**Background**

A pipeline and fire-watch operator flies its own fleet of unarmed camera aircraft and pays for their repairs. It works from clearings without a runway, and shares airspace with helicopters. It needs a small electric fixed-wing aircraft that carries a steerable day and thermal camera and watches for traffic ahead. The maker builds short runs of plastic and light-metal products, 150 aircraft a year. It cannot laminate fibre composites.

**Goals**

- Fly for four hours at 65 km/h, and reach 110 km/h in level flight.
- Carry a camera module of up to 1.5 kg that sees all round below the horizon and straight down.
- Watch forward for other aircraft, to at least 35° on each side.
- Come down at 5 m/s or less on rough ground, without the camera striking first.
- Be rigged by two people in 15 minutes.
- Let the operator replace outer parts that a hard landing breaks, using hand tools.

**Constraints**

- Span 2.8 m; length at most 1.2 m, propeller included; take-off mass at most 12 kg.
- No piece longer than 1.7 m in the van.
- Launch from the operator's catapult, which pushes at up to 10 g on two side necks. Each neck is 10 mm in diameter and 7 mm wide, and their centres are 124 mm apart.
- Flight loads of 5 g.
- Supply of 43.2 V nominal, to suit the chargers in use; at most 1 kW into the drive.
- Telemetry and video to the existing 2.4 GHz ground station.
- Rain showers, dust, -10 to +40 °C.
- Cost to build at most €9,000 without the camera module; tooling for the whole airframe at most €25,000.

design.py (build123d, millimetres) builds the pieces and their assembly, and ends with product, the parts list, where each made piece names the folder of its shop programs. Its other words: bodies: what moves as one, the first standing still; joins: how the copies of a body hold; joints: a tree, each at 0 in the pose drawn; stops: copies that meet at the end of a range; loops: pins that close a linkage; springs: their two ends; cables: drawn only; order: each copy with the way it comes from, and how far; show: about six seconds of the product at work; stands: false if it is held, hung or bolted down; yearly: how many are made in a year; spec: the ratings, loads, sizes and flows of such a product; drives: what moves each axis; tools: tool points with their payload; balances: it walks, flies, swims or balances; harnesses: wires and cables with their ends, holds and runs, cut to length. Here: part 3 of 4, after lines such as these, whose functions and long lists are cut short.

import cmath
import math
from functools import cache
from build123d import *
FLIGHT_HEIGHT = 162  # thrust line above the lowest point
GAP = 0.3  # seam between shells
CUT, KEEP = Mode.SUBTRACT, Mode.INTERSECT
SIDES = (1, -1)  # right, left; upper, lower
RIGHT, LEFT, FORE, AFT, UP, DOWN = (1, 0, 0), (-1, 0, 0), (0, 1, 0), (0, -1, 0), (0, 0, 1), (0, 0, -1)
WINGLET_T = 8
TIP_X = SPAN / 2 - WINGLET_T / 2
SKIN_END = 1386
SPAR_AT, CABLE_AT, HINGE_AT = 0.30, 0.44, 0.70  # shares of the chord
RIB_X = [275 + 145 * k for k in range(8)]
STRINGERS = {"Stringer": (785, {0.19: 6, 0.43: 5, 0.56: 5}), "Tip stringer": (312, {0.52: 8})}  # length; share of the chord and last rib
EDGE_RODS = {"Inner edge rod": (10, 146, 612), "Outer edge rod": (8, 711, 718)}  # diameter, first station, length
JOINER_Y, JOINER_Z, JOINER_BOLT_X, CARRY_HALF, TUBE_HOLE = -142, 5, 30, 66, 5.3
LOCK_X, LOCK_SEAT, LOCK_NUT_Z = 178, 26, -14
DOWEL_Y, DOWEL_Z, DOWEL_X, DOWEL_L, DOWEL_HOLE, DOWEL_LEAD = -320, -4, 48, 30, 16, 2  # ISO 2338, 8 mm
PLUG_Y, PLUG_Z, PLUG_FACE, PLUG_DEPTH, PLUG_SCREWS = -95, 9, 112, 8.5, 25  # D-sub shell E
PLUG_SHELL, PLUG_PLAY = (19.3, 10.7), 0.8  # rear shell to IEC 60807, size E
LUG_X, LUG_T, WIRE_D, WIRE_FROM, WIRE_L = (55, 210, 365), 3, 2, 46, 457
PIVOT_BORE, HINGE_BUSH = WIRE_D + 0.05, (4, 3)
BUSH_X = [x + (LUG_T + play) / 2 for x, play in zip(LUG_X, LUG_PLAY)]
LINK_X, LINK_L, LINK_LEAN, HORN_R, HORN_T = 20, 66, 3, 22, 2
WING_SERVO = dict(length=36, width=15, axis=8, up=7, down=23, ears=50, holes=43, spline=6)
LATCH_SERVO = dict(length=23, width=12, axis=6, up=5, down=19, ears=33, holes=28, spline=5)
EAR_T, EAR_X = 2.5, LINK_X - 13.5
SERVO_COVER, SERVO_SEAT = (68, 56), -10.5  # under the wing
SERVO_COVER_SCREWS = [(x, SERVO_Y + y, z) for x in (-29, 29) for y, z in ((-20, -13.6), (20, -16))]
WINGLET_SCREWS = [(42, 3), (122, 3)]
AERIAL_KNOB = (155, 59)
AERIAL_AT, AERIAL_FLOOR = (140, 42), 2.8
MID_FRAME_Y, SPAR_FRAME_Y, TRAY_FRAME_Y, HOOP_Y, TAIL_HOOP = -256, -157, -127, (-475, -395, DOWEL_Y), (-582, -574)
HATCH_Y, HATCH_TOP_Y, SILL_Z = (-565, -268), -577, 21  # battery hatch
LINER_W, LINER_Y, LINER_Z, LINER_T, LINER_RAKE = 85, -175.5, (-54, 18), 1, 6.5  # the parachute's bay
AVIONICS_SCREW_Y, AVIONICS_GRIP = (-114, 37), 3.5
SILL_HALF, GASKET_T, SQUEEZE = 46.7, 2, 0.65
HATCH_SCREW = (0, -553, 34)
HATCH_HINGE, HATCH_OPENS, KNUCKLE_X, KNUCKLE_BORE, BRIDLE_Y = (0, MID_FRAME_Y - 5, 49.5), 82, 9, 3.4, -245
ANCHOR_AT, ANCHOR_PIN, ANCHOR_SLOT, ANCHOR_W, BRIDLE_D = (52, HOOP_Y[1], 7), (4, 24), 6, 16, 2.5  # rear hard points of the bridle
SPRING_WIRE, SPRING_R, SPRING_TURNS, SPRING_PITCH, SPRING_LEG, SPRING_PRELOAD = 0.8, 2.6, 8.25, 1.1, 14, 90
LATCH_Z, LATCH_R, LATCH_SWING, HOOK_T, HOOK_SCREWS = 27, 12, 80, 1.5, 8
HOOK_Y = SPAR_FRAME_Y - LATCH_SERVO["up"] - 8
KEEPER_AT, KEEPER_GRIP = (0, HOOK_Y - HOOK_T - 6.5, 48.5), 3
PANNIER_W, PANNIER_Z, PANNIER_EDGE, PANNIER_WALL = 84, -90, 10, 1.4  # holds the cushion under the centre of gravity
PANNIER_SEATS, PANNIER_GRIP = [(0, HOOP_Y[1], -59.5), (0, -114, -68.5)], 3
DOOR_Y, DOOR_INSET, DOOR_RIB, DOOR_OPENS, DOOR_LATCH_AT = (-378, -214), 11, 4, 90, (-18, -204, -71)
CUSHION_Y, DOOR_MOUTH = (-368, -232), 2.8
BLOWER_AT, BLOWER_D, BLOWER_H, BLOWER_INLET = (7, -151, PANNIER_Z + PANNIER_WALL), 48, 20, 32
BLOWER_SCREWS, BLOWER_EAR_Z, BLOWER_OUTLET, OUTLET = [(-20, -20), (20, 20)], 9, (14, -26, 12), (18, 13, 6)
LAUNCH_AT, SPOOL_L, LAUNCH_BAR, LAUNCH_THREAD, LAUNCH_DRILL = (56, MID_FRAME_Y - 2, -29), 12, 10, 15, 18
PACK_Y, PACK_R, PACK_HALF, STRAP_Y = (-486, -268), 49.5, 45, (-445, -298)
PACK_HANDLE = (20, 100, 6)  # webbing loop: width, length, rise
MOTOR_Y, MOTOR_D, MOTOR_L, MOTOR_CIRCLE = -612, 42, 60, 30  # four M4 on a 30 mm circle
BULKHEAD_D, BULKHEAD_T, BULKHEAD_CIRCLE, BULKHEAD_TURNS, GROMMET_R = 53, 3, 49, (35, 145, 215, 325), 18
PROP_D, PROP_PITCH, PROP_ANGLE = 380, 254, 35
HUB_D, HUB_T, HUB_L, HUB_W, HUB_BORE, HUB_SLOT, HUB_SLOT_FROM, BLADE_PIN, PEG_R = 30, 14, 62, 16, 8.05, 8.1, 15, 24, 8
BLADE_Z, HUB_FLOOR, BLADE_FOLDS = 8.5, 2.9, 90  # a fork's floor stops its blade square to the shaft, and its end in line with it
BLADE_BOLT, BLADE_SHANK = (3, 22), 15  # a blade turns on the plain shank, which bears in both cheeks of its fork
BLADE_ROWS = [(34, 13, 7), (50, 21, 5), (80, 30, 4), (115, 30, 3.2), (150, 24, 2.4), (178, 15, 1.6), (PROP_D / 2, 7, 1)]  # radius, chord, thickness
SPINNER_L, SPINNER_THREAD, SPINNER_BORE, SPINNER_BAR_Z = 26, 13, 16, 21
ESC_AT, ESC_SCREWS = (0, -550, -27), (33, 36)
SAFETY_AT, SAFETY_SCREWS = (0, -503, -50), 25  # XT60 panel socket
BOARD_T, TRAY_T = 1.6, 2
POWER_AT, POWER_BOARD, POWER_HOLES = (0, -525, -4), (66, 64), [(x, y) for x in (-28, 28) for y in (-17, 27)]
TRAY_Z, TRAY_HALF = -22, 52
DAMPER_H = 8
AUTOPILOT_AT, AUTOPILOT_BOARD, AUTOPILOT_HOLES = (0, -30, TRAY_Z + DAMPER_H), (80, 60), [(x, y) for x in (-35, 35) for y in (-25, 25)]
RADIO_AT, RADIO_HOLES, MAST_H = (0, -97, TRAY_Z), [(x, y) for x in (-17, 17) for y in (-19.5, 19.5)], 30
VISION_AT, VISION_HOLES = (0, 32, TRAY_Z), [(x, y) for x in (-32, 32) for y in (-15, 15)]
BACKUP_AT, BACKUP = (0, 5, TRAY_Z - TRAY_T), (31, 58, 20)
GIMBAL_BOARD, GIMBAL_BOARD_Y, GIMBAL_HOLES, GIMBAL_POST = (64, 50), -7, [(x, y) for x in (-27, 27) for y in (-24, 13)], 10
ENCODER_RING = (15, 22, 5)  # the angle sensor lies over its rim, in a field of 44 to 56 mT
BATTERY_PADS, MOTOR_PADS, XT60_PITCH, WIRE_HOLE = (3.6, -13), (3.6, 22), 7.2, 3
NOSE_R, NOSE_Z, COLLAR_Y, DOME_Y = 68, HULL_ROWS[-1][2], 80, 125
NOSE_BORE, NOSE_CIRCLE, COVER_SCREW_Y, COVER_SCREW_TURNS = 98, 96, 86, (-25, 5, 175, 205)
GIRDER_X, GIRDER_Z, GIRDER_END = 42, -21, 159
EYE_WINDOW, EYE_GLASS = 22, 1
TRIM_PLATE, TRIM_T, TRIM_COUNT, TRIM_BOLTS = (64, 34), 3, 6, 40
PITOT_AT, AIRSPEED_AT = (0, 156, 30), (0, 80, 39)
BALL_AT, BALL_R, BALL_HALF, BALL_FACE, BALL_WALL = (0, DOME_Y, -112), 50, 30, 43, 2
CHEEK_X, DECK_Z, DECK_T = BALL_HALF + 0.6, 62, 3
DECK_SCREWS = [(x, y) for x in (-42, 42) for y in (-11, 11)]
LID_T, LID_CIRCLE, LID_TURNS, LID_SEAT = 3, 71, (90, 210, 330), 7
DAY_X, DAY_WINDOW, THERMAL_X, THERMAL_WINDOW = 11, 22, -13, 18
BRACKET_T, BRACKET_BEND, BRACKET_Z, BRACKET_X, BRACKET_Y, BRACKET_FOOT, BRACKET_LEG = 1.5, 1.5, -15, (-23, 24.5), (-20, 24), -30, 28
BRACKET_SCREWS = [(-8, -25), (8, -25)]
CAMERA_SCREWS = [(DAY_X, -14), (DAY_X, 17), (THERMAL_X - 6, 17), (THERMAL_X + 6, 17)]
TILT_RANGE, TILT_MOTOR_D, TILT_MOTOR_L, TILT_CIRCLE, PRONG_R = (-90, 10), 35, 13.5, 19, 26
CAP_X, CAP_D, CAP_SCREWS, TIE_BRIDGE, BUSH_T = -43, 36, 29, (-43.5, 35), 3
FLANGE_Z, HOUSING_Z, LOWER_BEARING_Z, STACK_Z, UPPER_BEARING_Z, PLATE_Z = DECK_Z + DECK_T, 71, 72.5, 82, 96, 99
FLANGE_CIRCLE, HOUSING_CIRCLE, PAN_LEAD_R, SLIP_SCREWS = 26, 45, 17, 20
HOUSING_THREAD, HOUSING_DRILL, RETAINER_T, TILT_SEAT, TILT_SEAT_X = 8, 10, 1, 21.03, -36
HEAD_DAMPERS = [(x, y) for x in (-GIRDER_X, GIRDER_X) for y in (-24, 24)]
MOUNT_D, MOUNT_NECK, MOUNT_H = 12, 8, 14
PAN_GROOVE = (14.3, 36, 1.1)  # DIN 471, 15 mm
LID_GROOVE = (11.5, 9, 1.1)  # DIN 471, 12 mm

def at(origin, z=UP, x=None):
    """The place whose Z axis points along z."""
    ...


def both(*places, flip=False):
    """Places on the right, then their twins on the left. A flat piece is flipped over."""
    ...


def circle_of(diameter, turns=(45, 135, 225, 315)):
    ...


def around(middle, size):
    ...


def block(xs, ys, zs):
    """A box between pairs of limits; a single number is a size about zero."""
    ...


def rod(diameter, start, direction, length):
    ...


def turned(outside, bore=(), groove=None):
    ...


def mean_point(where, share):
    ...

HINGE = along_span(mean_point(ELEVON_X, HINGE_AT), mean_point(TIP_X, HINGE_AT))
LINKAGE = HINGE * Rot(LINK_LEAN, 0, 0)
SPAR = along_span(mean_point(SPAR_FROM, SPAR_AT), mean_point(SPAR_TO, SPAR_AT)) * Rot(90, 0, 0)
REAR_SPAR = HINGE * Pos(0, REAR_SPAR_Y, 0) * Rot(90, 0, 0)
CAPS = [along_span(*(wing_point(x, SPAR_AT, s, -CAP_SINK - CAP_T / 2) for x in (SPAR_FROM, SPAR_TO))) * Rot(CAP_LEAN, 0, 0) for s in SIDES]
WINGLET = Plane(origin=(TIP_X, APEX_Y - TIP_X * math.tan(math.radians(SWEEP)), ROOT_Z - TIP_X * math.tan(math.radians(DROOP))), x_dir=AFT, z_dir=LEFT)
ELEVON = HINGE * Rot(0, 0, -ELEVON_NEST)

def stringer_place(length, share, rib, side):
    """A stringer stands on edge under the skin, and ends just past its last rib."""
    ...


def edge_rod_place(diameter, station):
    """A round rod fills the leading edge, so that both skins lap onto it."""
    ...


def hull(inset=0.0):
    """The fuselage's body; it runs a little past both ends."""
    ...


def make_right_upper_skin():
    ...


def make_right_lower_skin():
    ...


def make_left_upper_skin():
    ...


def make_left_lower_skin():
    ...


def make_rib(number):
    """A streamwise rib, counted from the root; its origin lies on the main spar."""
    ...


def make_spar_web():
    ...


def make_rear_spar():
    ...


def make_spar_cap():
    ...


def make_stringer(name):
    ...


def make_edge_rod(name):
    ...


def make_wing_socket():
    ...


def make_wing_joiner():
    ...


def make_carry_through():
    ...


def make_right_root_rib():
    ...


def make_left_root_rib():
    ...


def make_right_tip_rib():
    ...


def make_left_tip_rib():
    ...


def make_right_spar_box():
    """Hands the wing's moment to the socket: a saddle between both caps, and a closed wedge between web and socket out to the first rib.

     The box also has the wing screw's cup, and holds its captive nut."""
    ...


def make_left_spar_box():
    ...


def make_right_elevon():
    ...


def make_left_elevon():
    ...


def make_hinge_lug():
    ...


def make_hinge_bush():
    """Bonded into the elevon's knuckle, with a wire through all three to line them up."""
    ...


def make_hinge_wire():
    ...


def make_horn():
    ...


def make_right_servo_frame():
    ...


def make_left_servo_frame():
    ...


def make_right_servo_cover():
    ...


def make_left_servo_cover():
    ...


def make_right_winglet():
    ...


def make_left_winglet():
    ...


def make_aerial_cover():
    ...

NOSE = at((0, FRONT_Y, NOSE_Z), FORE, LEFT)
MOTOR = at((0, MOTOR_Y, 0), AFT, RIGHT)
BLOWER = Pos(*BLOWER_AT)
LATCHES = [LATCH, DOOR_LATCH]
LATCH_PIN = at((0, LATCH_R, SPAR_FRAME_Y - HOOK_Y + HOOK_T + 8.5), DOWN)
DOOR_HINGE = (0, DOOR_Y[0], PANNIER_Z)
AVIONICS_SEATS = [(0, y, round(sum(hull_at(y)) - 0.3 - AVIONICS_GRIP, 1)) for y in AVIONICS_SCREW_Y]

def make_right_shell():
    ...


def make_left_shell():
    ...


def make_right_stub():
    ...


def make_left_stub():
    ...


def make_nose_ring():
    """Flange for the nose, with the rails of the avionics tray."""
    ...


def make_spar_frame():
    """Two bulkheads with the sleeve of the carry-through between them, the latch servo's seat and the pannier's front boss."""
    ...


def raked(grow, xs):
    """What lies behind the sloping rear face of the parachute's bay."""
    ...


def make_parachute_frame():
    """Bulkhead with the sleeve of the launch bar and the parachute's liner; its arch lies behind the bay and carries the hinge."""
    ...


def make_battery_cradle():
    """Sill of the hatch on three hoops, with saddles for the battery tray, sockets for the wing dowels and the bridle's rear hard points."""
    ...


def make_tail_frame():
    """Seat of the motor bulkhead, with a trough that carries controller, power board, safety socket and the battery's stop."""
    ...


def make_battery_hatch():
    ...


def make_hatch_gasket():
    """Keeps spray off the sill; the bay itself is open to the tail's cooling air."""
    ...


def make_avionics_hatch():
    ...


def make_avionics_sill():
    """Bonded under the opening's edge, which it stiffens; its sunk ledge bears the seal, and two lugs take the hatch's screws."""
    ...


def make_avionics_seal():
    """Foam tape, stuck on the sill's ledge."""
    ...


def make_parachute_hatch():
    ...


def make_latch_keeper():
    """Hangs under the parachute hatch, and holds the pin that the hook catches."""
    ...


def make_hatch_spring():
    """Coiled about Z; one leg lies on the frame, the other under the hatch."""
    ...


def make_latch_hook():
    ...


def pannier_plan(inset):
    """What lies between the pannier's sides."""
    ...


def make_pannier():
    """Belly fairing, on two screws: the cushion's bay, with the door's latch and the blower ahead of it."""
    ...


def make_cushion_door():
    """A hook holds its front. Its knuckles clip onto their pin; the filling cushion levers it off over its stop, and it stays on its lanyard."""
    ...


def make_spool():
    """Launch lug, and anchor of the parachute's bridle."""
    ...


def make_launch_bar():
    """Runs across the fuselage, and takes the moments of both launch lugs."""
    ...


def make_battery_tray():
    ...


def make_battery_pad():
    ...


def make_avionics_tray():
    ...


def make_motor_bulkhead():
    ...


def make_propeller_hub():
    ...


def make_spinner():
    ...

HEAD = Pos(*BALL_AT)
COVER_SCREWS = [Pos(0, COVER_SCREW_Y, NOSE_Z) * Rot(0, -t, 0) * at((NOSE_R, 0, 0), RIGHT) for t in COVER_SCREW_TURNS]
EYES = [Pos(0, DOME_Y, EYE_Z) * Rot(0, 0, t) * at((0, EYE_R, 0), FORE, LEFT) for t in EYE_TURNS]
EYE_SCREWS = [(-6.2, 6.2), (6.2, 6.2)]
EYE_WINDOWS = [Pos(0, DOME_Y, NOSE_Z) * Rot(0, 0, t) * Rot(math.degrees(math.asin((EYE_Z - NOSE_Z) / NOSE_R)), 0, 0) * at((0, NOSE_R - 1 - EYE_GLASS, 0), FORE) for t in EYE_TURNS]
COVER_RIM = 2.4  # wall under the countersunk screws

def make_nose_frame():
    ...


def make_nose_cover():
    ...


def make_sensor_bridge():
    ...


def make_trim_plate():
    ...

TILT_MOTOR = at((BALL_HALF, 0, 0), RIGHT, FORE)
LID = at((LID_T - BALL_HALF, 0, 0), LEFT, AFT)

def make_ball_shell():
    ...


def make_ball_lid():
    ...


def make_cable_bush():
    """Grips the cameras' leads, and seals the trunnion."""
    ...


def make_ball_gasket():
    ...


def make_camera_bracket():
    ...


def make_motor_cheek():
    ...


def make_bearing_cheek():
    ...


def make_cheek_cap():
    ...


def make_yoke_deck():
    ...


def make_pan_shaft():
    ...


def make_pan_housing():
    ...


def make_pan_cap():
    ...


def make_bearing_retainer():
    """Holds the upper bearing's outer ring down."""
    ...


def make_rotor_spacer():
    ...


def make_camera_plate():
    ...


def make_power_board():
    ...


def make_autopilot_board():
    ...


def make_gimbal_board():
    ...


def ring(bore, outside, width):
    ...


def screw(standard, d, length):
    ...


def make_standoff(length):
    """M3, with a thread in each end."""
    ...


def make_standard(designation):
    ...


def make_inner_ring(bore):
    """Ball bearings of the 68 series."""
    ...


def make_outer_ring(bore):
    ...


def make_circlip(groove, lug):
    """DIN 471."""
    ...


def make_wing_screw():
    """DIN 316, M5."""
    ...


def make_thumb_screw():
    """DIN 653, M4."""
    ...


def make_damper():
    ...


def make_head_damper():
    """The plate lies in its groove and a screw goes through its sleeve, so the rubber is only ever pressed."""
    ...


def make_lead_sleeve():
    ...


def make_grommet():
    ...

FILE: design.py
# ================================================================ bought units
def make_motor_stator():
    with BuildPart() as stator:
        add(turned([(4.1, 0), (MOTOR_D / 2 - 2, 0), (MOTOR_D / 2, 4), (MOTOR_D / 2, 9), (15, 9), (17.5, 13), (17.5, 43), (14, 47), (4.1, 47)]))
        add([rod(4, (x, y, 0), UP, 7) for x, y in circle_of(MOTOR_CIRCLE)], mode=CUT)
        add([rod(17, (x, y, 0), UP, 7) for x, y in circle_of(2 * GROMMET_R, (0, 90, 180, 270))], mode=CUT)  # air ways
    return stator.part


def make_motor_bell():
    tip = MOTOR_L + HUB_T + SPINNER_THREAD - 2
    with BuildPart() as bell:
        add(turned([(0, 1), (4, 1), (4, 53), (12, 53), (18, 47), (18, 9.5), (MOTOR_D / 2, 9.5), (MOTOR_D / 2, 48), (15, MOTOR_L - 2), (11, MOTOR_L - 2),
                    (11, MOTOR_L), (4, MOTOR_L), (4, tip - 0.8), (3.2, tip), (0, tip)]))
        with BuildSketch(Plane.XY.offset(48)):
            with PolarLocations(17.8, 6):
                SlotOverall(10, 3.8, rotation=90)
        extrude(amount=10, mode=CUT)  # air holes
        add([rod(3, (0, s * PEG_R, MOTOR_L), UP, 5) for s in SIDES])  # drive pegs
    return bell.part


def make_blade():
    """Along X from the propeller's axis."""
    sections = []
    for radius, chord, thick in BLADE_ROWS:
        pitch = math.atan(PROP_PITCH / (2 * math.pi * radius))
        sections.append(Wire.make_ellipse(chord / 2, thick / 2, Plane(origin=(radius, 0, 0), x_dir=(0, math.cos(pitch), -math.sin(pitch)), z_dir=RIGHT)))
    with BuildPart() as blade:
        with BuildSketch(Plane.XZ):
            with Locations((BLADE_PIN + 5, 0)):
                SlotCenterToCenter(10, 11)
            with Locations((BLADE_PIN, 0)):
                Circle(1.53, mode=CUT)
        extrude(amount=round(HUB_SLOT) / 2, both=True)
        add(Solid.make_loft(sections))
    return blade.part


def module(flange, body, holes, hole=3.3, sockets=()):
    """An electronics case on a 2 mm flange; sockets: middle and size."""
    with BuildPart() as case:
        with BuildSketch():
            RectangleRounded(*flange, 3)
            with Locations(*holes):
                Circle(hole / 2, mode=CUT)
        extrude(amount=2)
        with BuildSketch(Plane.XY.offset(2)):
            RectangleRounded(*body[:2], 3)
        extrude(amount=body[2])
        for middle, size in sockets:
            with Locations(middle):
                Box(*size, mode=CUT)
    return case.part


ESC_HOLES = [(x, y) for x in around(0, ESC_SCREWS[0]) for y in around(0, ESC_SCREWS[1])]
RADIO_SOCKETS = {"link": (-7, 15, 9), "net": (7, 15, 9)}
RECEIVER_SOCKET = (0, 15, 7)
VISION_SOCKETS = {"eye1": (18, 14, 20), "eye2": (0, 14, 20), "eye3": (-18, 14, 20), "video": (-18, 1, 20), "link": (-12, -13, 20), "net": (20, -13, 20)}
AIRSPEED_SOCKET = (0, -6, 6)


def make_speed_controller():
    return module((40, 44), (26, 50, 10), ESC_HOLES)


def make_radio():
    return module((44, 46), (44, 30, 14), RADIO_HOLES, sockets=[(p, (6.6, 6.4, 4.6)) for p in RADIO_SOCKETS.values()])


def make_satellite_receiver():
    return module((42, 46), (30, 30, 10), RADIO_HOLES, sockets=[(RECEIVER_SOCKET, (9.2, 6.4, 4.6))])


def make_vision_computer():
    return module((72, 40), (56, 40, 18), VISION_HOLES, sockets=[(p, (6.6, 4.6, 6.4)) for p in VISION_SOCKETS.values()])


def make_airspeed_sensor():
    with BuildPart() as sensor:
        add(module((30, 12), (17, 12, 8), [(-12, 0), (12, 0)], 2.4, [(AIRSPEED_SOCKET, (6.6, 6.4, 4.6))]))
        add([rod(2, (x, 0, 10), UP, 4) for x in (-3, 3)])
    return sensor.part


def make_pitot_tube():
    with BuildPart() as tube:
        add(turned([(0, 0), (3, 0), (3, 62), (1.2, 68), (0.7, 68), (0.7, 55), (0, 55)]))
        add([block(10, 6, (-5, 0)), *(rod(2, (x, 0, -5), DOWN, 4) for x in (-3, 3))])
    return tube.part


def make_avoidance_camera():
    with BuildPart() as camera:
        add([block(16, 16, (-6, 0)), turned([(0, 0), (6, 0), (6, 11), (4.5, 11), (4.5, 10), (0, 10.8)])])
        add([block((-2.7, 2.7), 3.2, (-6, -3.3)), *(rod(2, (x, y, 0), DOWN, 5) for x, y in EYE_SCREWS)], mode=CUT)
    return camera.part


def make_daylight_camera():
    with BuildPart() as camera:
        add([block(around(DAY_X, 25), 44, -2 * BRACKET_Z), rod(20, (DAY_X, 22, 0), FORE, 13)])
        add([rod(16, (DAY_X, 34, 0), FORE, 1), block((-2, 1.2), around(-14, 3.2), 5.4), *(rod(2, (x, y, BRACKET_Z), UP, 5) for x, y in CAMERA_SCREWS[:2])], mode=CUT)
    return camera.part


def make_thermal_camera():
    with BuildPart() as camera:
        add([block(around(THERMAL_X, 21), (10, 24), (BRACKET_Z, 10.5)), rod(16, (THERMAL_X, 24, 0), FORE, 11)])
        add([rod(12, (THERMAL_X, 34, 0), FORE, 1), block(around(THERMAL_X + 4, 3.2), (9, 12.7), 5.4), *(rod(2, (x, y, BRACKET_Z), UP, 5) for x, y in CAMERA_SCREWS[2:])], mode=CUT)
    return camera.part


def make_window(diameter, thickness=1.5):
    return turned([(0, 0), (diameter / 2, 0), (diameter / 2, thickness), (0, thickness)])


def outlet(grow, length):
    """The blower's spigot, or what lies round it or in it."""
    x, y, z = BLOWER_OUTLET
    return block(around(x, OUTLET[0] + 2 * grow), (y, y - length), around(z, OUTLET[1] + 2 * grow))


def make_blower():
    """Radial; it draws from below, and blows aft."""
    with BuildPart() as blower:
        add([rod(BLOWER_D, (0, 0, 0), UP, BLOWER_H), outlet(1, BLOWER_OUTLET[1] + 4), outlet(0, OUTLET[2])])
        with BuildSketch(Plane.XY.offset(BLOWER_EAR_Z)):
            SlotCenterPoint((0, 0), BLOWER_SCREWS[0], 8)
            with Locations(*BLOWER_SCREWS):
                Circle(1.6, mode=CUT)
        extrude(amount=2)
        add([turned([(9, 0), (BLOWER_INLET / 2, 0), (BLOWER_INLET / 2, BLOWER_H - 2), (9, BLOWER_H - 2)]), outlet(-1, OUTLET[2]), outlet(-1, BLOWER_OUTLET[1] + 8)], mode=CUT)
    return blower.part


def pack_section(grow):
    with BuildSketch() as section:
        Circle(PACK_R + grow)
        Rectangle(2 * (PACK_HALF + grow), 2 * (PACK_HALF + grow), mode=KEEP)
    return section.sketch


PACK_SOCKET = (0, PACK_Y[0], 25)


def make_battery():
    with BuildPart() as pack:
        extrude(Plane.XZ.offset(-PACK_Y[1]) * pack_section(0), amount=PACK_Y[1] - PACK_Y[0])
        fillet(pack.edges().filter_by(Plane.XZ), 2)
        with Locations(PACK_SOCKET):
            Box(16, 16.4, 8.6, mode=CUT)  # XT60
        add([rod(3.5, Vector(PACK_SOCKET) + (x, 1, 0), FORE, 8) for x in around(0, XT60_PITCH)])
        with BuildSketch(Plane.YZ):
            with Locations((sum(PACK_Y) / 2, PACK_HALF)):
                Trapezoid(*PACK_HANDLE[1:], 30, align=(Align.CENTER, Align.MIN))
                Trapezoid(PACK_HANDLE[1] - 6, PACK_HANDLE[2] - 1.5, 30, align=(Align.CENTER, Align.MIN), mode=CUT)
        extrude(amount=PACK_HANDLE[0] / 2, both=True)
    return pack.part


def make_battery_strap():
    with BuildPart() as strap:
        with BuildSketch():
            for grow, mode in ((1, Mode.ADD), (0, CUT)):
                add(pack_section(grow), mode=mode)
                Rectangle(44 + 2 * grow, PACK_HALF + TRAY_T + grow, align=(Align.CENTER, Align.MAX), mode=mode)
        extrude(amount=10, both=True)
    return strap.part


def make_backup_battery():
    with BuildPart() as pack:
        Box(*BACKUP, align=(Align.CENTER, Align.CENTER, Align.MAX))
        fillet(pack.edges(), 1.5)
    return pack.part


def make_backup_strap():
    with BuildPart() as strap:
        add(block(BACKUP[0] + 2, 10, (-BACKUP[2] - 1, TRAY_T + 1)))
        add(block(BACKUP[0], 12, (-BACKUP[2], TRAY_T)), mode=CUT)
    return strap.part


def make_safety_socket():
    with BuildPart() as socket:
        add([block(34, 16, (0, 2)), block(16.5, 9.5, (-13, 0)), *(rod(4, (x, 0, -13), DOWN, 3) for x in (-3.6, 3.6))])
        add([block(14, 7, (-6, 2)), *(rod(3.1, (x, 0, 0), UP, 2) for x in around(0, SAFETY_SCREWS))], mode=CUT)
    return socket.part


def make_safety_plug():
    with BuildPart() as plug:
        add(block(16, 9, (2, 17)))
        fillet(plug.edges().filter_by(Axis.Y).group_by(Axis.Z)[-1], 6)
        add(block(14, 7, (-6, 2)))
        add(rod(5, (0, -5, 11), FORE, 10), mode=CUT)
    return plug.part


def d_sub(shroud):
    """The wing's plug has a shroud that slides over the socket's nose."""
    with BuildPart() as connector:
        with BuildSketch():
            RectangleRounded(31, 12.5, 1)
            with GridLocations(PLUG_SCREWS, 1, 2, 1):
                Circle(1.55, mode=CUT)
        extrude(amount=1)
        add(block(*PLUG_SHELL, (-6, 0)))
        with BuildSketch(Plane.XY.offset(1)):
            if shroud:
                Trapezoid(18.6, 9.2, 80)
            Trapezoid(17 + 0.3 * shroud, 7.9 + 0.3 * shroud, 80, mode=CUT if shroud else Mode.ADD)
        extrude(amount=6)
    return connector.part


def servo_case(size, socket=False):
    middle = size["axis"] - size["length"] / 2
    with BuildPart() as case:
        add(block(around(middle, size["length"]), size["width"], (-size["down"], size["up"])))
        fillet(case.edges().filter_by(Axis.Z), 1)
        add([block(around(middle, size["ears"]), size["width"] - 3, (0, EAR_T)), rod(size["spline"] + 5, (0, 0, size["up"]), UP, 2)])
        add([rod(size["spline"] + 0.1, (0, 0, size["up"] - 6), UP, 8), *(rod(2.4, (x, 0, 0), UP, EAR_T) for x in around(middle, size["holes"]))], mode=CUT)
        if socket:
            add(block(8.2, 4.9, around(-size["down"], 9.4)), mode=CUT)  # JST PH
    return case.part


def make_wing_servo_arm():
    with BuildPart() as arm:
        with BuildSketch(Plane.XY.offset(LINK_X - EAR_X)):
            Polygon((0, 4.4), (0, -4.4), (HORN_R, -2.9), (HORN_R, 2.9), align=None)
            with Locations((HORN_R, 0)):
                Circle(3)
                Circle(PIVOT_BORE / 2, mode=CUT)
        extrude(amount=HORN_T / 2, both=True)
        add([rod(9, (0, 0, WING_SERVO["up"] + 2.1), UP, 5.4), rod(WING_SERVO["spline"], (0, 0, WING_SERVO["up"] - 6), UP, 10)])
    return arm.part


def make_latch_servo_disc():
    top = SPAR_FRAME_Y - HOOK_Y
    with BuildPart() as disc:
        add([rod(12, (0, 0, top), DOWN, 3.5), rod(LATCH_SERVO["spline"], (0, 0, LATCH_SERVO["up"] - 6), UP, 12)])
        add([rod(2, (x, 0, top), DOWN, 3.5) for x in around(0, HOOK_SCREWS)], mode=CUT)
    return disc.part


def make_clevis():
    """The pin's axis is Z, the rod's X."""
    with BuildPart() as clevis:
        add([rod(5.5, (0, 0, -3), UP, 6), block((0, 9), 5.5, 6), rod(5, (9, 0, 0), RIGHT, 9)])
        add([block((-4, 7), 8, HORN_T + 0.3), rod(2, (0, 0, 0), DOWN, 3), rod(2.1, (0, 0, 0), UP, 3), rod(3, (8, 0, 0), RIGHT, 10)], mode=CUT)
    return clevis.part


def make_aerial():
    with BuildPart() as aerial:
        Box(12, 38, 1, align=(Align.CENTER, Align.CENTER, Align.MIN))
    return aerial.part


def make_parachute():
    """As pressed into its bag, 0.6 litre, with the pilot chute's spring flat on top."""
    ys = (MID_FRAME_Y + GAP, LINER_Y - 0.5)
    with BuildPart() as bag:
        add(block(LINER_W - 1, ys, (LINER_Z[0], 34)))
        fillet(bag.edges(), 10)
        add(rod(60, (0, sum(ys) / 2, 20), UP, 22))
        add(hull(5.5), mode=KEEP)
        add(raked(0.5, (-60, 60)), mode=CUT)
    return bag.part


def make_cushion():
    """As folded between the pannier's walls, with its neck on the blower. Filled, it reaches 180 mm below the camera ball."""
    with BuildPart() as bag:
        add(Pos(0, OUTLET[2] + 2) * pannier_plan(PANNIER_WALL) & block(PANNIER_W, CUSHION_Y, (BLOWER_AT[2] + DOOR_RIB, -50)))
        fillet(bag.edges().filter_by(Axis.Y).group_by(Axis.Z)[0], 6)
        add(hull(-0.1), mode=CUT)
        add(BLOWER * outlet(1, BLOWER_AT[1] + BLOWER_OUTLET[1] - CUSHION_Y[1] + 1))
        add(BLOWER * outlet(0, OUTLET[2]), mode=CUT)
    return bag.part


def make_tilt_stator():
    with BuildPart() as stator:
        add(turned([(2.55, 4.4), (14, 4.4), (14, 8.4), (TILT_MOTOR_D / 2, 8.4), (TILT_MOTOR_D / 2, TILT_MOTOR_L), (2.55, TILT_MOTOR_L)]))
        add([rod(2.5, (x, y, TILT_MOTOR_L), DOWN, 5) for x, y in circle_of(TILT_CIRCLE)], mode=CUT)
    return stator.part

def make_tilt_rotor():
    with BuildPart() as rotor:
        add(turned([(0, 0), (TILT_MOTOR_D / 2, 0), (TILT_MOTOR_D / 2, 8), (14.4, 8), (14.4, 4), (2.5, 4), (2.5, TILT_MOTOR_L - 1), (0, TILT_MOTOR_L - 1)]))
        add([rod(2.5, (x, y, 0), UP, 4) for x, y in circle_of(TILT_CIRCLE)], mode=CUT)
    return rotor.part


def make_pan_stator():
    with BuildPart() as stator:
        add(turned([(12.75, 0), (14, 0), (15, -3.6), (17.5, -3.6), (18.5, 0), (20, 0), (20, 8), (18.5, 8), (17.5, 11.6), (15, 11.6), (14, 8), (12.75, 8)]))
        with Locations((0, 0, -3.6), (0, 0, 11.6)):
            with PolarLocations(16, 12, 15):
                Box(7, 0.8, 5.4, mode=CUT)  # between the coils
    return stator.part


def make_pan_rotor():
    with BuildPart() as rotor:
        add(ring(17, 24.7, 12))
        with PolarLocations(12.35, 14):
            Box(4, 0.5, 30, mode=CUT)  # between the magnets
    return rotor.part


def make_slip_ring_body():
    with BuildPart() as body:
        with BuildSketch():
            SlotCenterToCenter(SLIP_SCREWS, 6)
            with GridLocations(SLIP_SCREWS, 1, 2, 1):
                Circle(1.1, mode=CUT)
        extrude(amount=1.5)
        add(rod(8.5, (0, 0, 3), DOWN, 19))
        add(rod(5.1, (0, 0, -16), UP, 8), mode=CUT)
    return body.part


def make_slip_ring_rotor():
    return turned([(0, -25), (2.5, -25), (2.5, -8), (0, -8)])


# ================================================================ where each copy stands, about the aircraft's datum
DATUM = Pos(0, 0, FLIGHT_HEIGHT)
JOINER_AT = Pos(0, JOINER_Y, JOINER_Z)
SERVO = LINKAGE * at((EAR_X, LINK_L, 0), RIGHT, FORE)
CLEVISES = [LINKAGE * at((LINK_X, 0, HORN_R), RIGHT, FORE), LINKAGE * at((LINK_X, LINK_L, HORN_R), RIGHT, AFT)]
ROOT_SOCKET, ROOT_PLUG = at((PLUG_FACE, PLUG_Y, PLUG_Z), RIGHT, FORE), at((PLUG_FACE + PLUG_DEPTH, PLUG_Y, PLUG_Z), LEFT, AFT)
BELL = MOTOR * Rot(0, 0, -PROP_ANGLE)
BLADES = [BELL * Pos(0, 0, MOTOR_L + BLADE_Z) * Rot(0, 0, t) for t in (0, 180)]
SAFETY = at(SAFETY_AT, DOWN, RIGHT)
TRIM = at((0, GIRDER_END + 3, GIRDER_Z - 5), FORE, LEFT)
AIRSPEED = at(AIRSPEED_AT, FORE, LEFT)
GIMBAL = HEAD * Pos(0, 0, PLATE_Z + TRAY_T + GIMBAL_POST)


def over(place, points, z, direction=UP):
    """Places at points of another place's plan."""
    return [(Pos(*place) if isinstance(place, tuple) else place) * at((x, y, z), direction) for x, y in points]


def ear_holes(size):
    return [(x, 0) for x in around(size["axis"] - size["length"] / 2, size["holes"])]


def pair(pitch):
    return [(x, 0) for x in around(0, pitch)]


PLACES = {
    **{f"Rib {k}": both(at(mean_point(x, SPAR_AT), RIGHT, FORE), flip=True) for k, x in enumerate(RIB_X, 1)},
    "Spar web": both(SPAR, flip=True),
    "Rear spar": both(REAR_SPAR, flip=True),
    "Spar cap": both(*CAPS),
    "Wing socket": both(JOINER_AT),
    "Wing joiner": both(JOINER_AT),
    **{name: both(*[stringer_place(length, *row, side) for side in SIDES for row in rows.items()]) for name, (length, rows) in STRINGERS.items()},
    **{name: both(edge_rod_place(diameter, station)) for name, (diameter, station, _) in EDGE_RODS.items()},
    "Wing screw": both(Pos(LOCK_X, JOINER_Y, LOCK_SEAT)),
    "Hinge lug": both(*[HINGE * at((x, 0, 0), RIGHT, FORE) for x in LUG_X]),
    "Hinge bush": both(*[HINGE * at((x, 0, 0), RIGHT) for x in BUSH_X]),
    "Hinge wire": both(HINGE * at((WIRE_FROM, 0, 0), RIGHT)),
    "Horn": both(LINKAGE * at((LINK_X, 0, 0), RIGHT, FORE), flip=True),
    "Wing servo": both(SERVO),
    "Wing servo arm": both(SERVO * Rot(0, 0, 90)),
    "Clevis": both(*CLEVISES),
    "Root socket": both(ROOT_SOCKET),
    "Root plug": both(ROOT_PLUG),
    "Aerial": both(WINGLET.location * Pos(*AERIAL_AT, -AERIAL_FLOOR)),
    "Aerial cover": both(WINGLET.location * Pos(0, 0, WINGLET_T / 2 - 0.5), flip=True),
    "Thumb screw": both(WINGLET.location * Pos(*AERIAL_KNOB, WINGLET_T / 2)),
    "Launch lug": both(at(LAUNCH_AT, RIGHT)),
    "Latch servo": LATCHES,
    "Latch servo disc": LATCHES,
    "Latch hook": [latch * Pos(0, 0, SPAR_FRAME_Y - HOOK_Y) for latch in LATCHES],
    "Bridle spool": both(at((JOINER_BOLT_X, SPAR_FRAME_Y, JOINER_Z), AFT)),
    "Battery strap": [at((0, y, 0), AFT, RIGHT) for y in STRAP_Y],
    "Blade": BLADES,
    "Blade bolt": [p * at((BLADE_PIN, HUB_W / 2, 0), FORE) for p in BLADES],
    "Autopilot damper": over(AUTOPILOT_AT, AUTOPILOT_HOLES, -DAMPER_H),
    "Receiver post": over(RADIO_AT, RADIO_HOLES, 2),
    "Head damper": over((0, DOME_Y, GIRDER_Z), HEAD_DAMPERS, 0),
    "Gimbal post": over(GIMBAL, GIMBAL_HOLES, -GIMBAL_POST),
    "Avoidance camera": EYES,
    "Eye window": EYE_WINDOWS,
    "Trim plate": [TRIM * Pos(0, 0, k * TRIM_T) for k in range(TRIM_COUNT)],
}
STANDARD = {  # designation and places
    "Lock nut": ("ISO4032 M5", both(Pos(LOCK_X, JOINER_Y, LOCK_NUT_Z))),
    "Wing dowel": (f"ISO2338 8x{DOWEL_L}", both(at((DOWEL_X + DOWEL_L, DOWEL_Y, DOWEL_Z), LEFT))),
    "Root plug screw": ("TAPPING 2.2x6.5", both(*over(ROOT_PLUG, pair(PLUG_SCREWS), 1))),
    "Root socket screw": ("TAPPING 2.2x6.5", both(*over(ROOT_SOCKET, pair(PLUG_SCREWS), 1))),
    "Winglet insert": ("INSERT M4x8", both(*over(WINGLET.location, WINGLET_SCREWS, TIP_X - SKIN_END, DOWN))),
    "Winglet screw": ("ISO10642 M4x20", both(*over(WINGLET.location, WINGLET_SCREWS, -WINGLET_T / 2, DOWN))),
    "Knob insert": ("INSERT M4x6", both(*over(WINGLET.location, [AERIAL_KNOB], WINGLET_T / 2 - 1))),
    "Servo screw": ("TAPPING 2.2x9.5", both(*over(SERVO, ear_holes(WING_SERVO), EAR_T))),
    "Servo cover insert": ("INSERT M3x5", both(*[LINKAGE * at((x, y, SERVO_SEAT), DOWN) for x, y, _ in SERVO_COVER_SCREWS])),
    "Servo cover screw": ("ISO10642 M3x10", both(*[LINKAGE * at(p, DOWN) for p in SERVO_COVER_SCREWS])),
    "Pushrod": (f"ROD M3x{LINK_L - 20}", both(LINKAGE * at((LINK_X, LINK_L - 10, HORN_R), FORE))),
    "Pushrod nut": ("ISO4032 M3", both(*[p * at((18, 0, 0), RIGHT, UP) for p in CLEVISES])),
    "Clevis screw": ("ISO7045 M2x8", both(*[p * Pos(0, 0, 3) for p in CLEVISES])),
    "Clevis nut": ("ISO4032 M2", both(*[p * at((0, 0, -3), DOWN) for p in CLEVISES])),
    "Joiner bolt": ("ISO4762 M5x50", [p * Pos(0, 0, SPOOL_L) for p in PLACES["Bridle spool"]]),
    "Joiner nut": ("ISO10511 M5", both(at((JOINER_BOLT_X, TRAY_FRAME_Y, JOINER_Z), FORE))),
    "Launch screw": ("ISO4762 M5x25", [p * Pos(0, 0, SPOOL_L) for p in PLACES["Launch lug"]]),
    "Latch servo screw": ("TAPPING 2.2x9.5", [p for latch in LATCHES for p in over(latch, ear_holes(LATCH_SERVO), EAR_T)]),
    "Hook screw": ("ISO7045 M2x5", [p for hook in PLACES["Latch hook"] for p in over(hook, pair(HOOK_SCREWS), HOOK_T)]),
    "Latch pin": ("ISO2338 3x12", [latch * LATCH_PIN for latch in LATCHES]),
    "Anchor pin": ("ISO2338 {}x{}".format(*ANCHOR_PIN), both(at(Vector(ANCHOR_AT) + (0, ANCHOR_PIN[1] / 2, 0), AFT))),
    "Pannier insert": ("INSERT M4x8", [at(seat, DOWN) for seat in PANNIER_SEATS]),
    "Pannier screw": ("ISO7380 M4x10", [at(seat, DOWN) * Pos(0, 0, PANNIER_GRIP) for seat in PANNIER_SEATS]),
    "Avionics insert": ("INSERT M3x5", [at(seat) for seat in AVIONICS_SEATS]),
    "Avionics screw": ("ISO10642 M3x8", [at(seat) * Pos(0, 0, AVIONICS_GRIP) for seat in AVIONICS_SEATS]),
    "Keeper insert": ("INSERT M3x4", [Pos(*KEEPER_AT)]),
    "Keeper screw": ("ISO10642 M3x6", [Pos(*KEEPER_AT) * Pos(0, 0, KEEPER_GRIP)]),
    "Hatch pin": ("ISO2338 3x30", [at((-15, y, z), RIGHT) for _, y, z in (HATCH_HINGE, DOOR_HINGE)]),
    "Hatch insert": ("INSERT M4x8", [at(HATCH_SCREW)]),
    "Hatch screw": ("ISO7380 M4x12", [at(HATCH_SCREW) * Pos(0, 0, 7)]),
    "Blower screw": ("TAPPING 2.9x9.5", over(BLOWER, BLOWER_SCREWS, BLOWER_EAR_Z + 2)),
    "Bulkhead insert": ("INSERT M3x5", over(MOTOR, circle_of(BULKHEAD_CIRCLE, BULKHEAD_TURNS), 0, DOWN)),
    "Bulkhead screw": ("ISO4762 M3x8", over(MOTOR, circle_of(BULKHEAD_CIRCLE, BULKHEAD_TURNS), -BULKHEAD_T, DOWN)),
    "Motor screw": ("ISO4762 M4x8", over(MOTOR, circle_of(MOTOR_CIRCLE), -BULKHEAD_T, DOWN)),
    "Blade nut": ("ISO10511 M3", [p * at((BLADE_PIN, -HUB_W / 2, 0), AFT) for p in BLADES]),
    "Controller insert": ("INSERT M3x5", over(ESC_AT, ESC_HOLES, 0)),
    "Controller screw": ("ISO4762 M3x6", over(ESC_AT, ESC_HOLES, 2)),
    "Power board insert": ("INSERT M3x5", over(POWER_AT, POWER_HOLES, 0)),
    "Power board screw": ("ISO4762 M3x6", over(POWER_AT, POWER_HOLES, BOARD_T)),
    "Safety socket screw": ("TAPPING 2.9x9.5", over(SAFETY, pair(SAFETY_SCREWS), 2)),
    "Tray nut": ("ISO10511 M3", over(AUTOPILOT_AT, AUTOPILOT_HOLES, -DAMPER_H - TRAY_T, DOWN)),
    "Autopilot nut": ("ISO10511 M3", over(AUTOPILOT_AT, AUTOPILOT_HOLES, BOARD_T)),
    "Radio screw": ("ISO4762 M3x10", over(RADIO_AT, RADIO_HOLES, -TRAY_T, DOWN)),
    "Receiver screw": ("ISO4762 M3x6", over(RADIO_AT, RADIO_HOLES, MAST_H + 4)),
    "Computer screw": ("ISO4762 M3x10", over(VISION_AT, VISION_HOLES, 2)),
    "Computer nut": ("ISO10511 M3", over(VISION_AT, VISION_HOLES, -TRAY_T, DOWN)),
    "Nose insert": ("INSERT M4x8", over(NOSE, circle_of(NOSE_CIRCLE), 0)),
    "Nose screw": ("ISO4762 M4x12", over(NOSE, circle_of(NOSE_CIRCLE), 4)),
    "Cover insert": ("INSERT M3x5", [p * Pos(0, 0, -COVER_RIM - 0.5) for p in COVER_SCREWS]),
    "Cover screw": ("ISO10642 M3x8", COVER_SCREWS),
    "Damper insert": ("INSERT M3x5", PLACES["Head damper"]),
    "Head screw": ("ISO4762 M3x20", over((0, DOME_Y, GIRDER_Z), HEAD_DAMPERS, MOUNT_H)),
    "Bridge insert": ("INSERT M3x5", both(at((GIRDER_X, GIRDER_END, GIRDER_Z - 5), FORE))),
    "Bridge screw": ("ISO7380 M3x8", both(at((GIRDER_X, GIRDER_END + 3, GIRDER_Z - 5), FORE))),
    "Trim bolt": ("ISO7380 M3x25", over(TRIM, pair(TRIM_BOLTS), TRIM_COUNT * TRIM_T)),
    "Trim nut": ("ISO10511 M3", over(TRIM, pair(TRIM_BOLTS), -3, DOWN)),
    "Eye screw": ("ISO7045 M2x6", [q for p in EYES for q in over(p, EYE_SCREWS, 2.5)]),
    "Airspeed screw": ("TAPPING 2.2x6.5", over(AIRSPEED, pair(24), 2)),
    "Camera screw": ("ISO7045 M2x5", over(HEAD, CAMERA_SCREWS, BRACKET_Z - BRACKET_T, DOWN)),
    "Bracket insert": ("INSERT M3x4", over(HEAD * TILT_MOTOR, BRACKET_SCREWS, BRACKET_X[1] - BALL_HALF, DOWN)),
    "Bracket screw": ("ISO4762 M3x5", over(HEAD * TILT_MOTOR, BRACKET_SCREWS, BRACKET_X[1] - BALL_HALF - BRACKET_T, DOWN)),
    "Rotor screw": ("ISO4762 M2.5x6", over(HEAD * TILT_MOTOR, circle_of(TILT_CIRCLE), -3, DOWN)),
    "Stator screw": ("ISO4762 M2.5x6", over(HEAD * TILT_MOTOR, circle_of(TILT_CIRCLE), TILT_MOTOR_L + 2.5)),
    "Lid insert": ("INSERT M3x5", over(HEAD * LID, circle_of(LID_CIRCLE, LID_TURNS), 0)),
    "Lid screw": ("ISO10642 M3x8", over(HEAD * LID, circle_of(LID_CIRCLE, LID_TURNS), LID_T)),
    "Cap screw": ("TAPPING 2.2x6.5", over(HEAD * at((CAP_X, 0, 0), LEFT, FORE), pair(CAP_SCREWS), 2)),
    "Deck insert": ("INSERT M3x5", over(HEAD, DECK_SCREWS[::-1], DECK_Z)),
    "Deck screw": ("ISO4762 M3x8", over(HEAD, DECK_SCREWS, FLANGE_Z)),
    "Flange screw": ("ISO4762 M3x8", over(HEAD, circle_of(FLANGE_CIRCLE), DECK_Z, DOWN)),
    "Housing screw": ("ISO4762 M2.5x12", over(HEAD, circle_of(HOUSING_CIRCLE), PLATE_Z + TRAY_T + RETAINER_T)),
    "Post screw": ("ISO4762 M3x6", over(HEAD, GIMBAL_HOLES, PLATE_Z, DOWN)),
    "Gimbal board screw": ("ISO4762 M3x6", over(GIMBAL, GIMBAL_HOLES, BOARD_T)),
    "Slip ring screw": ("ISO7045 M2x5", over(GIMBAL, pair(SLIP_SCREWS), BOARD_T + 1.5)),
    "Slip ring nut": ("ISO4032 M2", over(GIMBAL, pair(SLIP_SCREWS), 0, DOWN)),
}
PLACES |= {name: places for name, (_, places) in STANDARD.items()}


def placed(name, piece=None):
    piece = make_standard(STANDARD[name][0]) if piece is None else piece
    return [DATUM * place * piece for place in PLACES[name]]


if __name__ == "__main__":
    assembly = Compound(children=[
        DATUM * make_right_shell(),  # Right shell-1
        DATUM * make_left_shell(),  # Left shell-1
        DATUM * make_right_stub(),  # Right stub-1
        DATUM * make_left_stub(),  # Left stub-1
        DATUM * make_nose_ring(),  # Nose ring-1
        DATUM * make_spar_frame(),  # Spar frame-1
        DATUM * make_parachute_frame(),  # Parachute frame-1
        DATUM * make_battery_cradle(),  # Battery cradle-1
        DATUM * make_tail_frame(),  # Tail frame-1
        DATUM * make_battery_hatch(),  # Battery hatch-1
        DATUM * make_parachute_hatch(),  # Parachute hatch-1
        DATUM * make_cushion_door(),  # Cushion door-1
        DATUM * make_pannier(),  # Pannier-1
        DATUM * make_avionics_hatch(),  # Avionics hatch-1
        DATUM * make_avionics_sill(),  # Avionics sill-1
        DATUM * make_avionics_seal(),  # Avionics seal-1
        DATUM * make_nose_frame(),  # Nose frame-1
        DATUM * make_nose_cover(),  # Nose cover-1
        DATUM * make_sensor_bridge(),  # Sensor bridge-1
        DATUM * make_right_upper_skin(),  # Right upper skin-1
        DATUM * make_left_upper_skin(),  # Left upper skin-1
        DATUM * make_right_lower_skin(),  # Right lower skin-1
        DATUM * make_left_lower_skin(),  # Left lower skin-1
        DATUM * make_right_root_rib(),  # Right root rib-1
        DATUM * make_left_root_rib(),  # Left root rib-1
        DATUM * make_right_tip_rib(),  # Right tip rib-1
        DATUM * make_left_tip_rib(),  # Left tip rib-1
        DATUM * make_right_winglet(),  # Right winglet-1
        DATUM * make_left_winglet(),  # Left winglet-1
        DATUM * ELEVON * make_right_elevon(),  # Right elevon-1
        DATUM * both(ELEVON)[1] * make_left_elevon(),  # Left elevon-1
        DATUM * LINKAGE * make_right_servo_frame(),  # Right servo frame-1
        DATUM * both(LINKAGE)[1] * make_left_servo_frame(),  # Left servo frame-1
        DATUM * LINKAGE * make_right_servo_cover(),  # Right servo cover-1
        DATUM * both(LINKAGE)[1] * make_left_servo_cover(),  # Left servo cover-1
        *placed("Rib 1", make_rib(1)),  # Rib 1
        *placed("Rib 2", make_rib(2)),  # Rib 2
        *placed("Rib 3", make_rib(3)),  # Rib 3
        *placed("Rib 4", make_rib(4)),  # Rib 4
        *placed("Rib 5", make_rib(5)),  # Rib 5
        *placed("Rib 6", make_rib(6)),  # Rib 6
        *placed("Rib 7", make_rib(7)),  # Rib 7
        *placed("Rib 8", make_rib(8)),  # Rib 8
        *placed("Spar web", make_spar_web()),  # Spar web
        *placed("Rear spar", make_rear_spar()),  # Rear spar
        *placed("Spar cap", make_spar_cap()),  # Spar cap
        *placed("Wing socket", make_wing_socket()),  # Wing socket
        *placed("Wing joiner", make_wing_joiner()),  # Wing joiner
        DATUM * make_right_spar_box(),  # Right spar box-1
        DATUM * make_left_spar_box(),  # Left spar box-1
        *placed("Stringer", make_stringer("Stringer")),  # Stringer
        *placed("Tip stringer", make_stringer("Tip stringer")),  # Tip stringer
        *placed("Inner edge rod", make_edge_rod("Inner edge rod")),  # Inner edge rod
        *placed("Outer edge rod", make_edge_rod("Outer edge rod")),  # Outer edge rod
        *placed("Hinge bush", make_hinge_bush()),  # Hinge bush
        *placed("Wing screw", make_wing_screw()),  # Wing screw
        *placed("Hinge lug", make_hinge_lug()),  # Hinge lug
        *placed("Hinge wire", make_hinge_wire()),  # Hinge wire
        *placed("Horn", make_horn()),  # Horn
        *placed("Wing servo arm", make_wing_servo_arm()),  # Wing servo arm
        *placed("Clevis", make_clevis()),  # Clevis
        *placed("Aerial", make_aerial()),  # Aerial
        *placed("Aerial cover", make_aerial_cover()),  # Aerial cover
        *placed("Thumb screw", make_thumb_screw()),  # Thumb screw
        DATUM * at((0, *LAUNCH_AT[1:]), RIGHT) * make_launch_bar(),  # Launch bar-1
        *placed("Battery strap", make_battery_strap()),  # Battery strap
        *placed("Blade", make_blade()),  # Blade
        *placed("Avoidance camera", make_avoidance_camera()),  # Avoidance camera
        *placed("Eye window", make_window(EYE_WINDOW, EYE_GLASS)),  # Eye window
        *placed("Trim plate", make_trim_plate()),  # Trim plate
        *placed("Wing servo", servo_case(WING_SERVO, socket=True)),  # Wing servo
        *placed("Root socket", d_sub(shroud=False)),  # Root socket
        *placed("Root plug", d_sub(shroud=True)),  # Root plug
        *placed("Launch lug", make_spool()),  # Launch lug
        *placed("Bridle spool", make_spool()),  # Bridle spool
        *placed("Autopilot damper", make_damper()),  # Autopilot damper
        *placed("Head damper", make_head_damper()),  # Head damper
        *placed("Receiver post", make_standoff(MAST_H)),  # Receiver post
        *placed("Gimbal post", make_standoff(GIMBAL_POST)),  # Gimbal post
        DATUM * JOINER_AT * make_carry_through(),  # Carry-through-1
        DATUM * Pos(*KEEPER_AT) * make_latch_keeper(),  # Latch keeper-1
        DATUM * Pos(0, 0, SILL_Z) * make_hatch_gasket(),  # Hatch gasket-1
        DATUM * at((SPRING_TURNS * SPRING_PITCH / 2, *HATCH_HINGE[1:]), LEFT, AFT) * make_hatch_spring(),  # Hatch spring-1
        *placed("Latch servo", servo_case(LATCH_SERVO)),  # Latch servo
        *placed("Latch servo disc", make_latch_servo_disc()),  # Latch servo disc
        *placed("Latch hook", make_latch_hook()),  # Latch hook
        DATUM * make_parachute(),  # Parachute-1
        DATUM * make_cushion(),  # Cushion-1
        DATUM * BLOWER * make_blower(),  # Blower-1
        DATUM * make_battery(),  # Battery-1
        DATUM * Pos(0, sum(PACK_Y) / 2 - 6, -PACK_HALF - TRAY_T) * make_battery_tray(),  # Battery tray-1
        DATUM * at((0, PACK_Y[1], 0), FORE, RIGHT) * make_battery_pad(),  # Battery pad-1
        DATUM * MOTOR * Pos(0, 0, -BULKHEAD_T) * make_motor_bulkhead(),  # Motor bulkhead-1
        DATUM * MOTOR * Pos(0, -GROMMET_R, 0) * make_grommet(),  # Grommet-1
        DATUM * MOTOR * make_motor_stator(),  # Motor stator-1
        DATUM * BELL * make_motor_bell(),  # Motor bell-1
        DATUM * BELL * Pos(0, 0, MOTOR_L) * make_propeller_hub(),  # Propeller hub-1
        DATUM * BELL * Pos(0, 0, MOTOR_L + HUB_T) * make_spinner(),  # Spinner-1
        DATUM * Pos(*ESC_AT) * make_speed_controller(),  # Speed controller-1
        DATUM * Pos(*POWER_AT) * make_power_board(),  # Power board-1
        DATUM * SAFETY * make_safety_socket(),  # Safety socket-1
        DATUM * SAFETY * make_safety_plug(),  # Safety plug-1
        DATUM * Pos(0, 0, TRAY_Z - TRAY_T) * make_avionics_tray(),  # Avionics tray-1
        DATUM * Pos(*AUTOPILOT_AT) * make_autopilot_board(),  # Autopilot board-1
        DATUM * Pos(*RADIO_AT) * make_radio(),  # Radio-1
        DATUM * Pos(*RADIO_AT) * Pos(0, 0, MAST_H + 2) * make_satellite_receiver(),  # Satellite receiver-1
        DATUM * Pos(*VISION_AT) * make_vision_computer(),  # Vision computer-1
        DATUM * Pos(*BACKUP_AT) * make_backup_battery(),  # Backup battery-1
        DATUM * Pos(*BACKUP_AT) * make_backup_strap(),  # Backup strap-1
        DATUM * AIRSPEED * make_airspeed_sensor(),  # Airspeed sensor-1
        DATUM * at(PITOT_AT, FORE, LEFT) * make_pitot_tube(),  # Pitot tube-1
        DATUM * HEAD * make_ball_shell(),  # Ball shell-1
        DATUM * HEAD * make_camera_bracket(),  # Camera bracket-1
        DATUM * HEAD * make_daylight_camera(),  # Daylight camera-1
        DATUM * HEAD * make_thermal_camera(),  # Thermal camera-1
        DATUM * HEAD * make_motor_cheek(),  # Motor cheek-1
        DATUM * HEAD * make_bearing_cheek(),  # Bearing cheek-1
        DATUM * HEAD * make_cheek_cap(),  # Cheek cap-1
        DATUM * HEAD * at((DAY_X, BALL_FACE, 0), AFT) * make_window(DAY_WINDOW),  # Daylight window-1
        DATUM * HEAD * at((THERMAL_X, BALL_FACE, 0), AFT) * make_window(THERMAL_WINDOW),  # Thermal window-1
        DATUM * HEAD * LID * make_ball_lid(),  # Ball lid-1
        DATUM * HEAD * LID * make_cable_bush(),  # Cable bush-1
        DATUM * HEAD * LID * Pos(0, 0, -GASKET_T) * make_ball_gasket(),  # Ball gasket-1
        DATUM * HEAD * LID * Pos(0, 0, LID_T + 1) * make_inner_ring(12),  # Tilt inner ring-1
        DATUM * HEAD * LID * Pos(0, 0, LID_T + 1) * make_outer_ring(12),  # Tilt outer ring-1
        DATUM * HEAD * LID * Pos(0, 0, LID_GROOVE[1]) * make_circlip(LID_GROOVE[0], 3.3),  # Tilt circlip-1
        DATUM * HEAD * TILT_MOTOR * make_tilt_stator(),  # Tilt stator-1
        DATUM * HEAD * TILT_MOTOR * make_tilt_rotor(),  # Tilt rotor-1
        DATUM * HEAD * Pos(0, 0, DECK_Z) * make_yoke_deck(),  # Yoke deck-1
        DATUM * HEAD * Pos(0, 0, FLANGE_Z) * make_pan_shaft(),  # Pan shaft-1
        DATUM * HEAD * Pos(0, 0, HOUSING_Z) * make_pan_housing(),  # Pan housing-1
        DATUM * HEAD * Pos(0, 0, LOWER_BEARING_Z) * make_inner_ring(17),  # Lower inner ring-1
        DATUM * HEAD * Pos(0, 0, LOWER_BEARING_Z) * make_outer_ring(17),  # Lower outer ring-1
        DATUM * HEAD * Pos(0, 0, LOWER_BEARING_Z + 5) * make_rotor_spacer(),  # Rotor spacer-1
        DATUM * HEAD * Pos(0, 0, STACK_Z) * make_pan_stator(),  # Pan stator-1
        DATUM * HEAD * Pos(0, 0, STACK_Z - 2) * make_pan_rotor(),  # Pan rotor-1
        DATUM * HEAD * Pos(0, 0, UPPER_BEARING_Z) * make_pan_cap(),  # Pan cap-1
        DATUM * HEAD * Pos(0, 0, UPPER_BEARING_Z) * make_inner_ring(15),  # Upper inner ring-1
        DATUM * HEAD * Pos(0, 0, UPPER_BEARING_Z) * make_outer_ring(15),  # Upper outer ring-1
        DATUM * HEAD * Pos(0, 0, UPPER_BEARING_Z + 7) * ring(*ENCODER_RING),  # Encoder ring-1
        DATUM * HEAD * Pos(0, 0, PLATE_Z + TRAY_T) * make_bearing_retainer(),  # Bearing retainer-1
        DATUM * HEAD * Pos(0, -PAN_LEAD_R, UPPER_BEARING_Z - 2) * make_lead_sleeve(),  # Lead sleeve-1
        DATUM * HEAD * Pos(0, 0, FLANGE_Z + PAN_GROOVE[1]) * make_circlip(PAN_GROOVE[0], 3.6),  # Pan circlip-1
        DATUM * HEAD * Pos(0, 0, PLATE_Z) * make_camera_plate(),  # Camera plate-1
        DATUM * GIMBAL * make_gimbal_board(),  # Gimbal board-1
        DATUM * GIMBAL * Pos(0, 0, BOARD_T) * make_slip_ring_body(),  # Slip ring body-1
        DATUM * GIMBAL * Pos(0, 0, BOARD_T) * make_slip_ring_rotor(),  # Slip ring rotor-1
        *placed("Lock nut"),  # Lock nut
        *placed("Wing dowel"),  # Wing dowel
        *placed("Root plug screw"),  # Root plug screw
        *placed("Root socket screw"),  # Root socket screw
        *placed("Winglet insert"),  # Winglet insert
        *placed("Winglet screw"),  # Winglet screw
        *placed("Knob insert"),  # Knob insert
        *placed("Servo screw"),  # Servo screw
        *placed("Servo cover insert"),  # Servo cover insert
        *placed("Servo cover screw"),  # Servo cover screw
        *placed("Pushrod"),  # Pushrod
        *placed("Pushrod nut"),  # Pushrod nut
        *placed("Clevis screw"),  # Clevis screw
        *placed("Clevis nut"),  # Clevis nut
        *placed("Joiner bolt"),  # Joiner bolt
        *placed("Joiner nut"),  # Joiner nut
        *placed("Launch screw"),  # Launch screw
        *placed("Latch servo screw"),  # Latch servo screw
        *placed("Hook screw"),  # Hook screw
        *placed("Latch pin"),  # Latch pin
        *placed("Keeper insert"),  # Keeper insert
        *placed("Keeper screw"),  # Keeper screw
        *placed("Hatch pin"),  # Hatch pin
        *placed("Hatch insert"),  # Hatch insert
        *placed("Hatch screw"),  # Hatch screw
        *placed("Blower screw"),  # Blower screw
        *placed("Bulkhead insert"),  # Bulkhead insert
        *placed("Bulkhead screw"),  # Bulkhead screw
        *placed("Motor screw"),  # Motor screw
        *placed("Blade bolt", screw("ISO4762", *BLADE_BOLT)),  # Blade bolt
        *placed("Blade nut"),  # Blade nut
        *placed("Controller insert"),  # Controller insert
        *placed("Controller screw"),  # Controller screw
        *placed("Power board insert"),  # Power board insert
        *placed("Power board screw"),  # Power board screw
        *placed("Safety socket screw"),  # Safety socket screw
        *placed("Tray nut"),  # Tray nut
        *placed("Autopilot nut"),  # Autopilot nut
        *placed("Radio screw"),  # Radio screw
        *placed("Receiver screw"),  # Receiver screw
        *placed("Computer screw"),  # Computer screw
        *placed("Computer nut"),  # Computer nut
        *placed("Nose insert"),  # Nose insert
        *placed("Nose screw"),  # Nose screw
        *placed("Cover insert"),  # Cover insert
        *placed("Cover screw"),  # Cover screw
        *placed("Damper insert"),  # Damper insert
        *placed("Head screw"),  # Head screw
        *placed("Anchor pin"),  # Anchor pin
        *placed("Pannier insert"),  # Pannier insert
        *placed("Pannier screw"),  # Pannier screw
        *placed("Avionics insert"),  # Avionics insert
        *placed("Avionics screw"),  # Avionics screw
        *placed("Bridge insert"),  # Bridge insert
        *placed("Bridge screw"),  # Bridge screw
        *placed("Trim bolt"),  # Trim bolt
        *placed("Trim nut"),  # Trim nut

        *placed("Eye screw"),  # Eye screw
        *placed("Airspeed screw"),  # Airspeed screw
        *placed("Camera screw"),  # Camera screw
        *placed("Bracket insert"),  # Bracket insert
        *placed("Bracket screw"),  # Bracket screw
        *placed("Rotor screw"),  # Rotor screw
        *placed("Stator screw"),  # Stator screw
        *placed("Lid insert"),  # Lid insert
        *placed("Lid screw"),  # Lid screw
        *placed("Cap screw"),  # Cap screw
        *placed("Deck insert"),  # Deck insert
        *placed("Deck screw"),  # Deck screw
        *placed("Flange screw"),  # Flange screw
        *placed("Housing screw"),  # Housing screw
        *placed("Post screw"),  # Post screw
        *placed("Gimbal board screw"),  # Gimbal board screw
        *placed("Slip ring screw"),  # Slip ring screw
        *placed("Slip ring nut"),  # Slip ring nut
    ])


# ================================================================ parts list
WHITE, BLACK = "#f1e6d8 paint", "#1e1c1b paint"
HANDS = ("Right", "Left")


def every(*names):
    return [f"{name}-{k + 1}" for name in names for k in range(len(PLACES.get(name, [None])))]


def of_hand(hand, *names):
    """The copies on the right or the left."""
    halves = [(every(name), len(every(name)) // 2) for name in names]
    return [copy for copies, half in halves for copy in (copies[:half] if hand == "Right" else copies[half:])]


def handed(hand, direction):
    x, y, z = direction
    return [round(v, 4) for v in (x if hand == "Right" else -x, y, z)]


def world(point, hand="Right"):
    return handed(hand, Vector(point) + DATUM.position)


def made(material, finish, *names, **more):
    return {n: {"folder": n.lower().replace(" ", "_").replace("-", "_"), "material": material, "finish": finish, **more} for n in names}


def bought(description, material, finish, grams, threads=(), **more):
    return {"bought": description, "material": material, "finish": finish, "grams": grams, **({"threads": threads} if threads else {}), **more}


def threads(d, points, z0, z1, male=False):
    pitch = {2: 0.4, 2.5: 0.45, 3: 0.5, 4: 0.7, 5: 0.8, 8: 1.25}[d]
    return [{"male": male, "d": d, "pitch": pitch, "from": [x, y, z0], "to": [x, y, z1]} for x, y in points]


CENTRE = [(0, 0)]
OUTRUNNER = "brushless outrunner motor 4260, 170 KV, 50 V 1000 W, shaft 8, two shielded ball bearings"  # wound for 15 x 10 blades on twelve cells
ELEVON_UNIT = "sealed digital servo 36 x 15, IP67, metal gears 250:1, ball-raced, with arm, 8 V 1.8 N m"
LATCH_UNIT = "digital micro servo 23 x 12, metal gears, with disc, 8 V 0.5 N m"
PAN_UNIT = "frameless torque motor 40 x 8, bore 17, 0.1 N m, 12 V"
TILT_UNIT = "gimbal motor 35 x 13.5 with absolute encoder and CAN driver, 12 V, 0.19 N m peak"
SLIP_UNIT = "capsule slip ring 8.5 mm, 12 circuits 1 A"
DAMPER = bought("rubber buffer mount 8 x 8 M3, two studs 6 mm", "rubber", "black rubber", 2,
                threads(3, CENTRE, 0, -6, True) + threads(3, CENTRE, DAMPER_H, DAMPER_H + 6, True))
PIECES = {
    **made("PA12", WHITE, "Parachute frame", "Battery hatch", "Parachute hatch", "Avionics hatch", "Pannier", "Cushion door", "Nose cover", "Ball shell", "Motor cheek",
           "Bearing cheek", "Cheek cap", *[f"{h} {n}" for h in HANDS for n in ("stub", "winglet", "elevon", "servo cover")]),
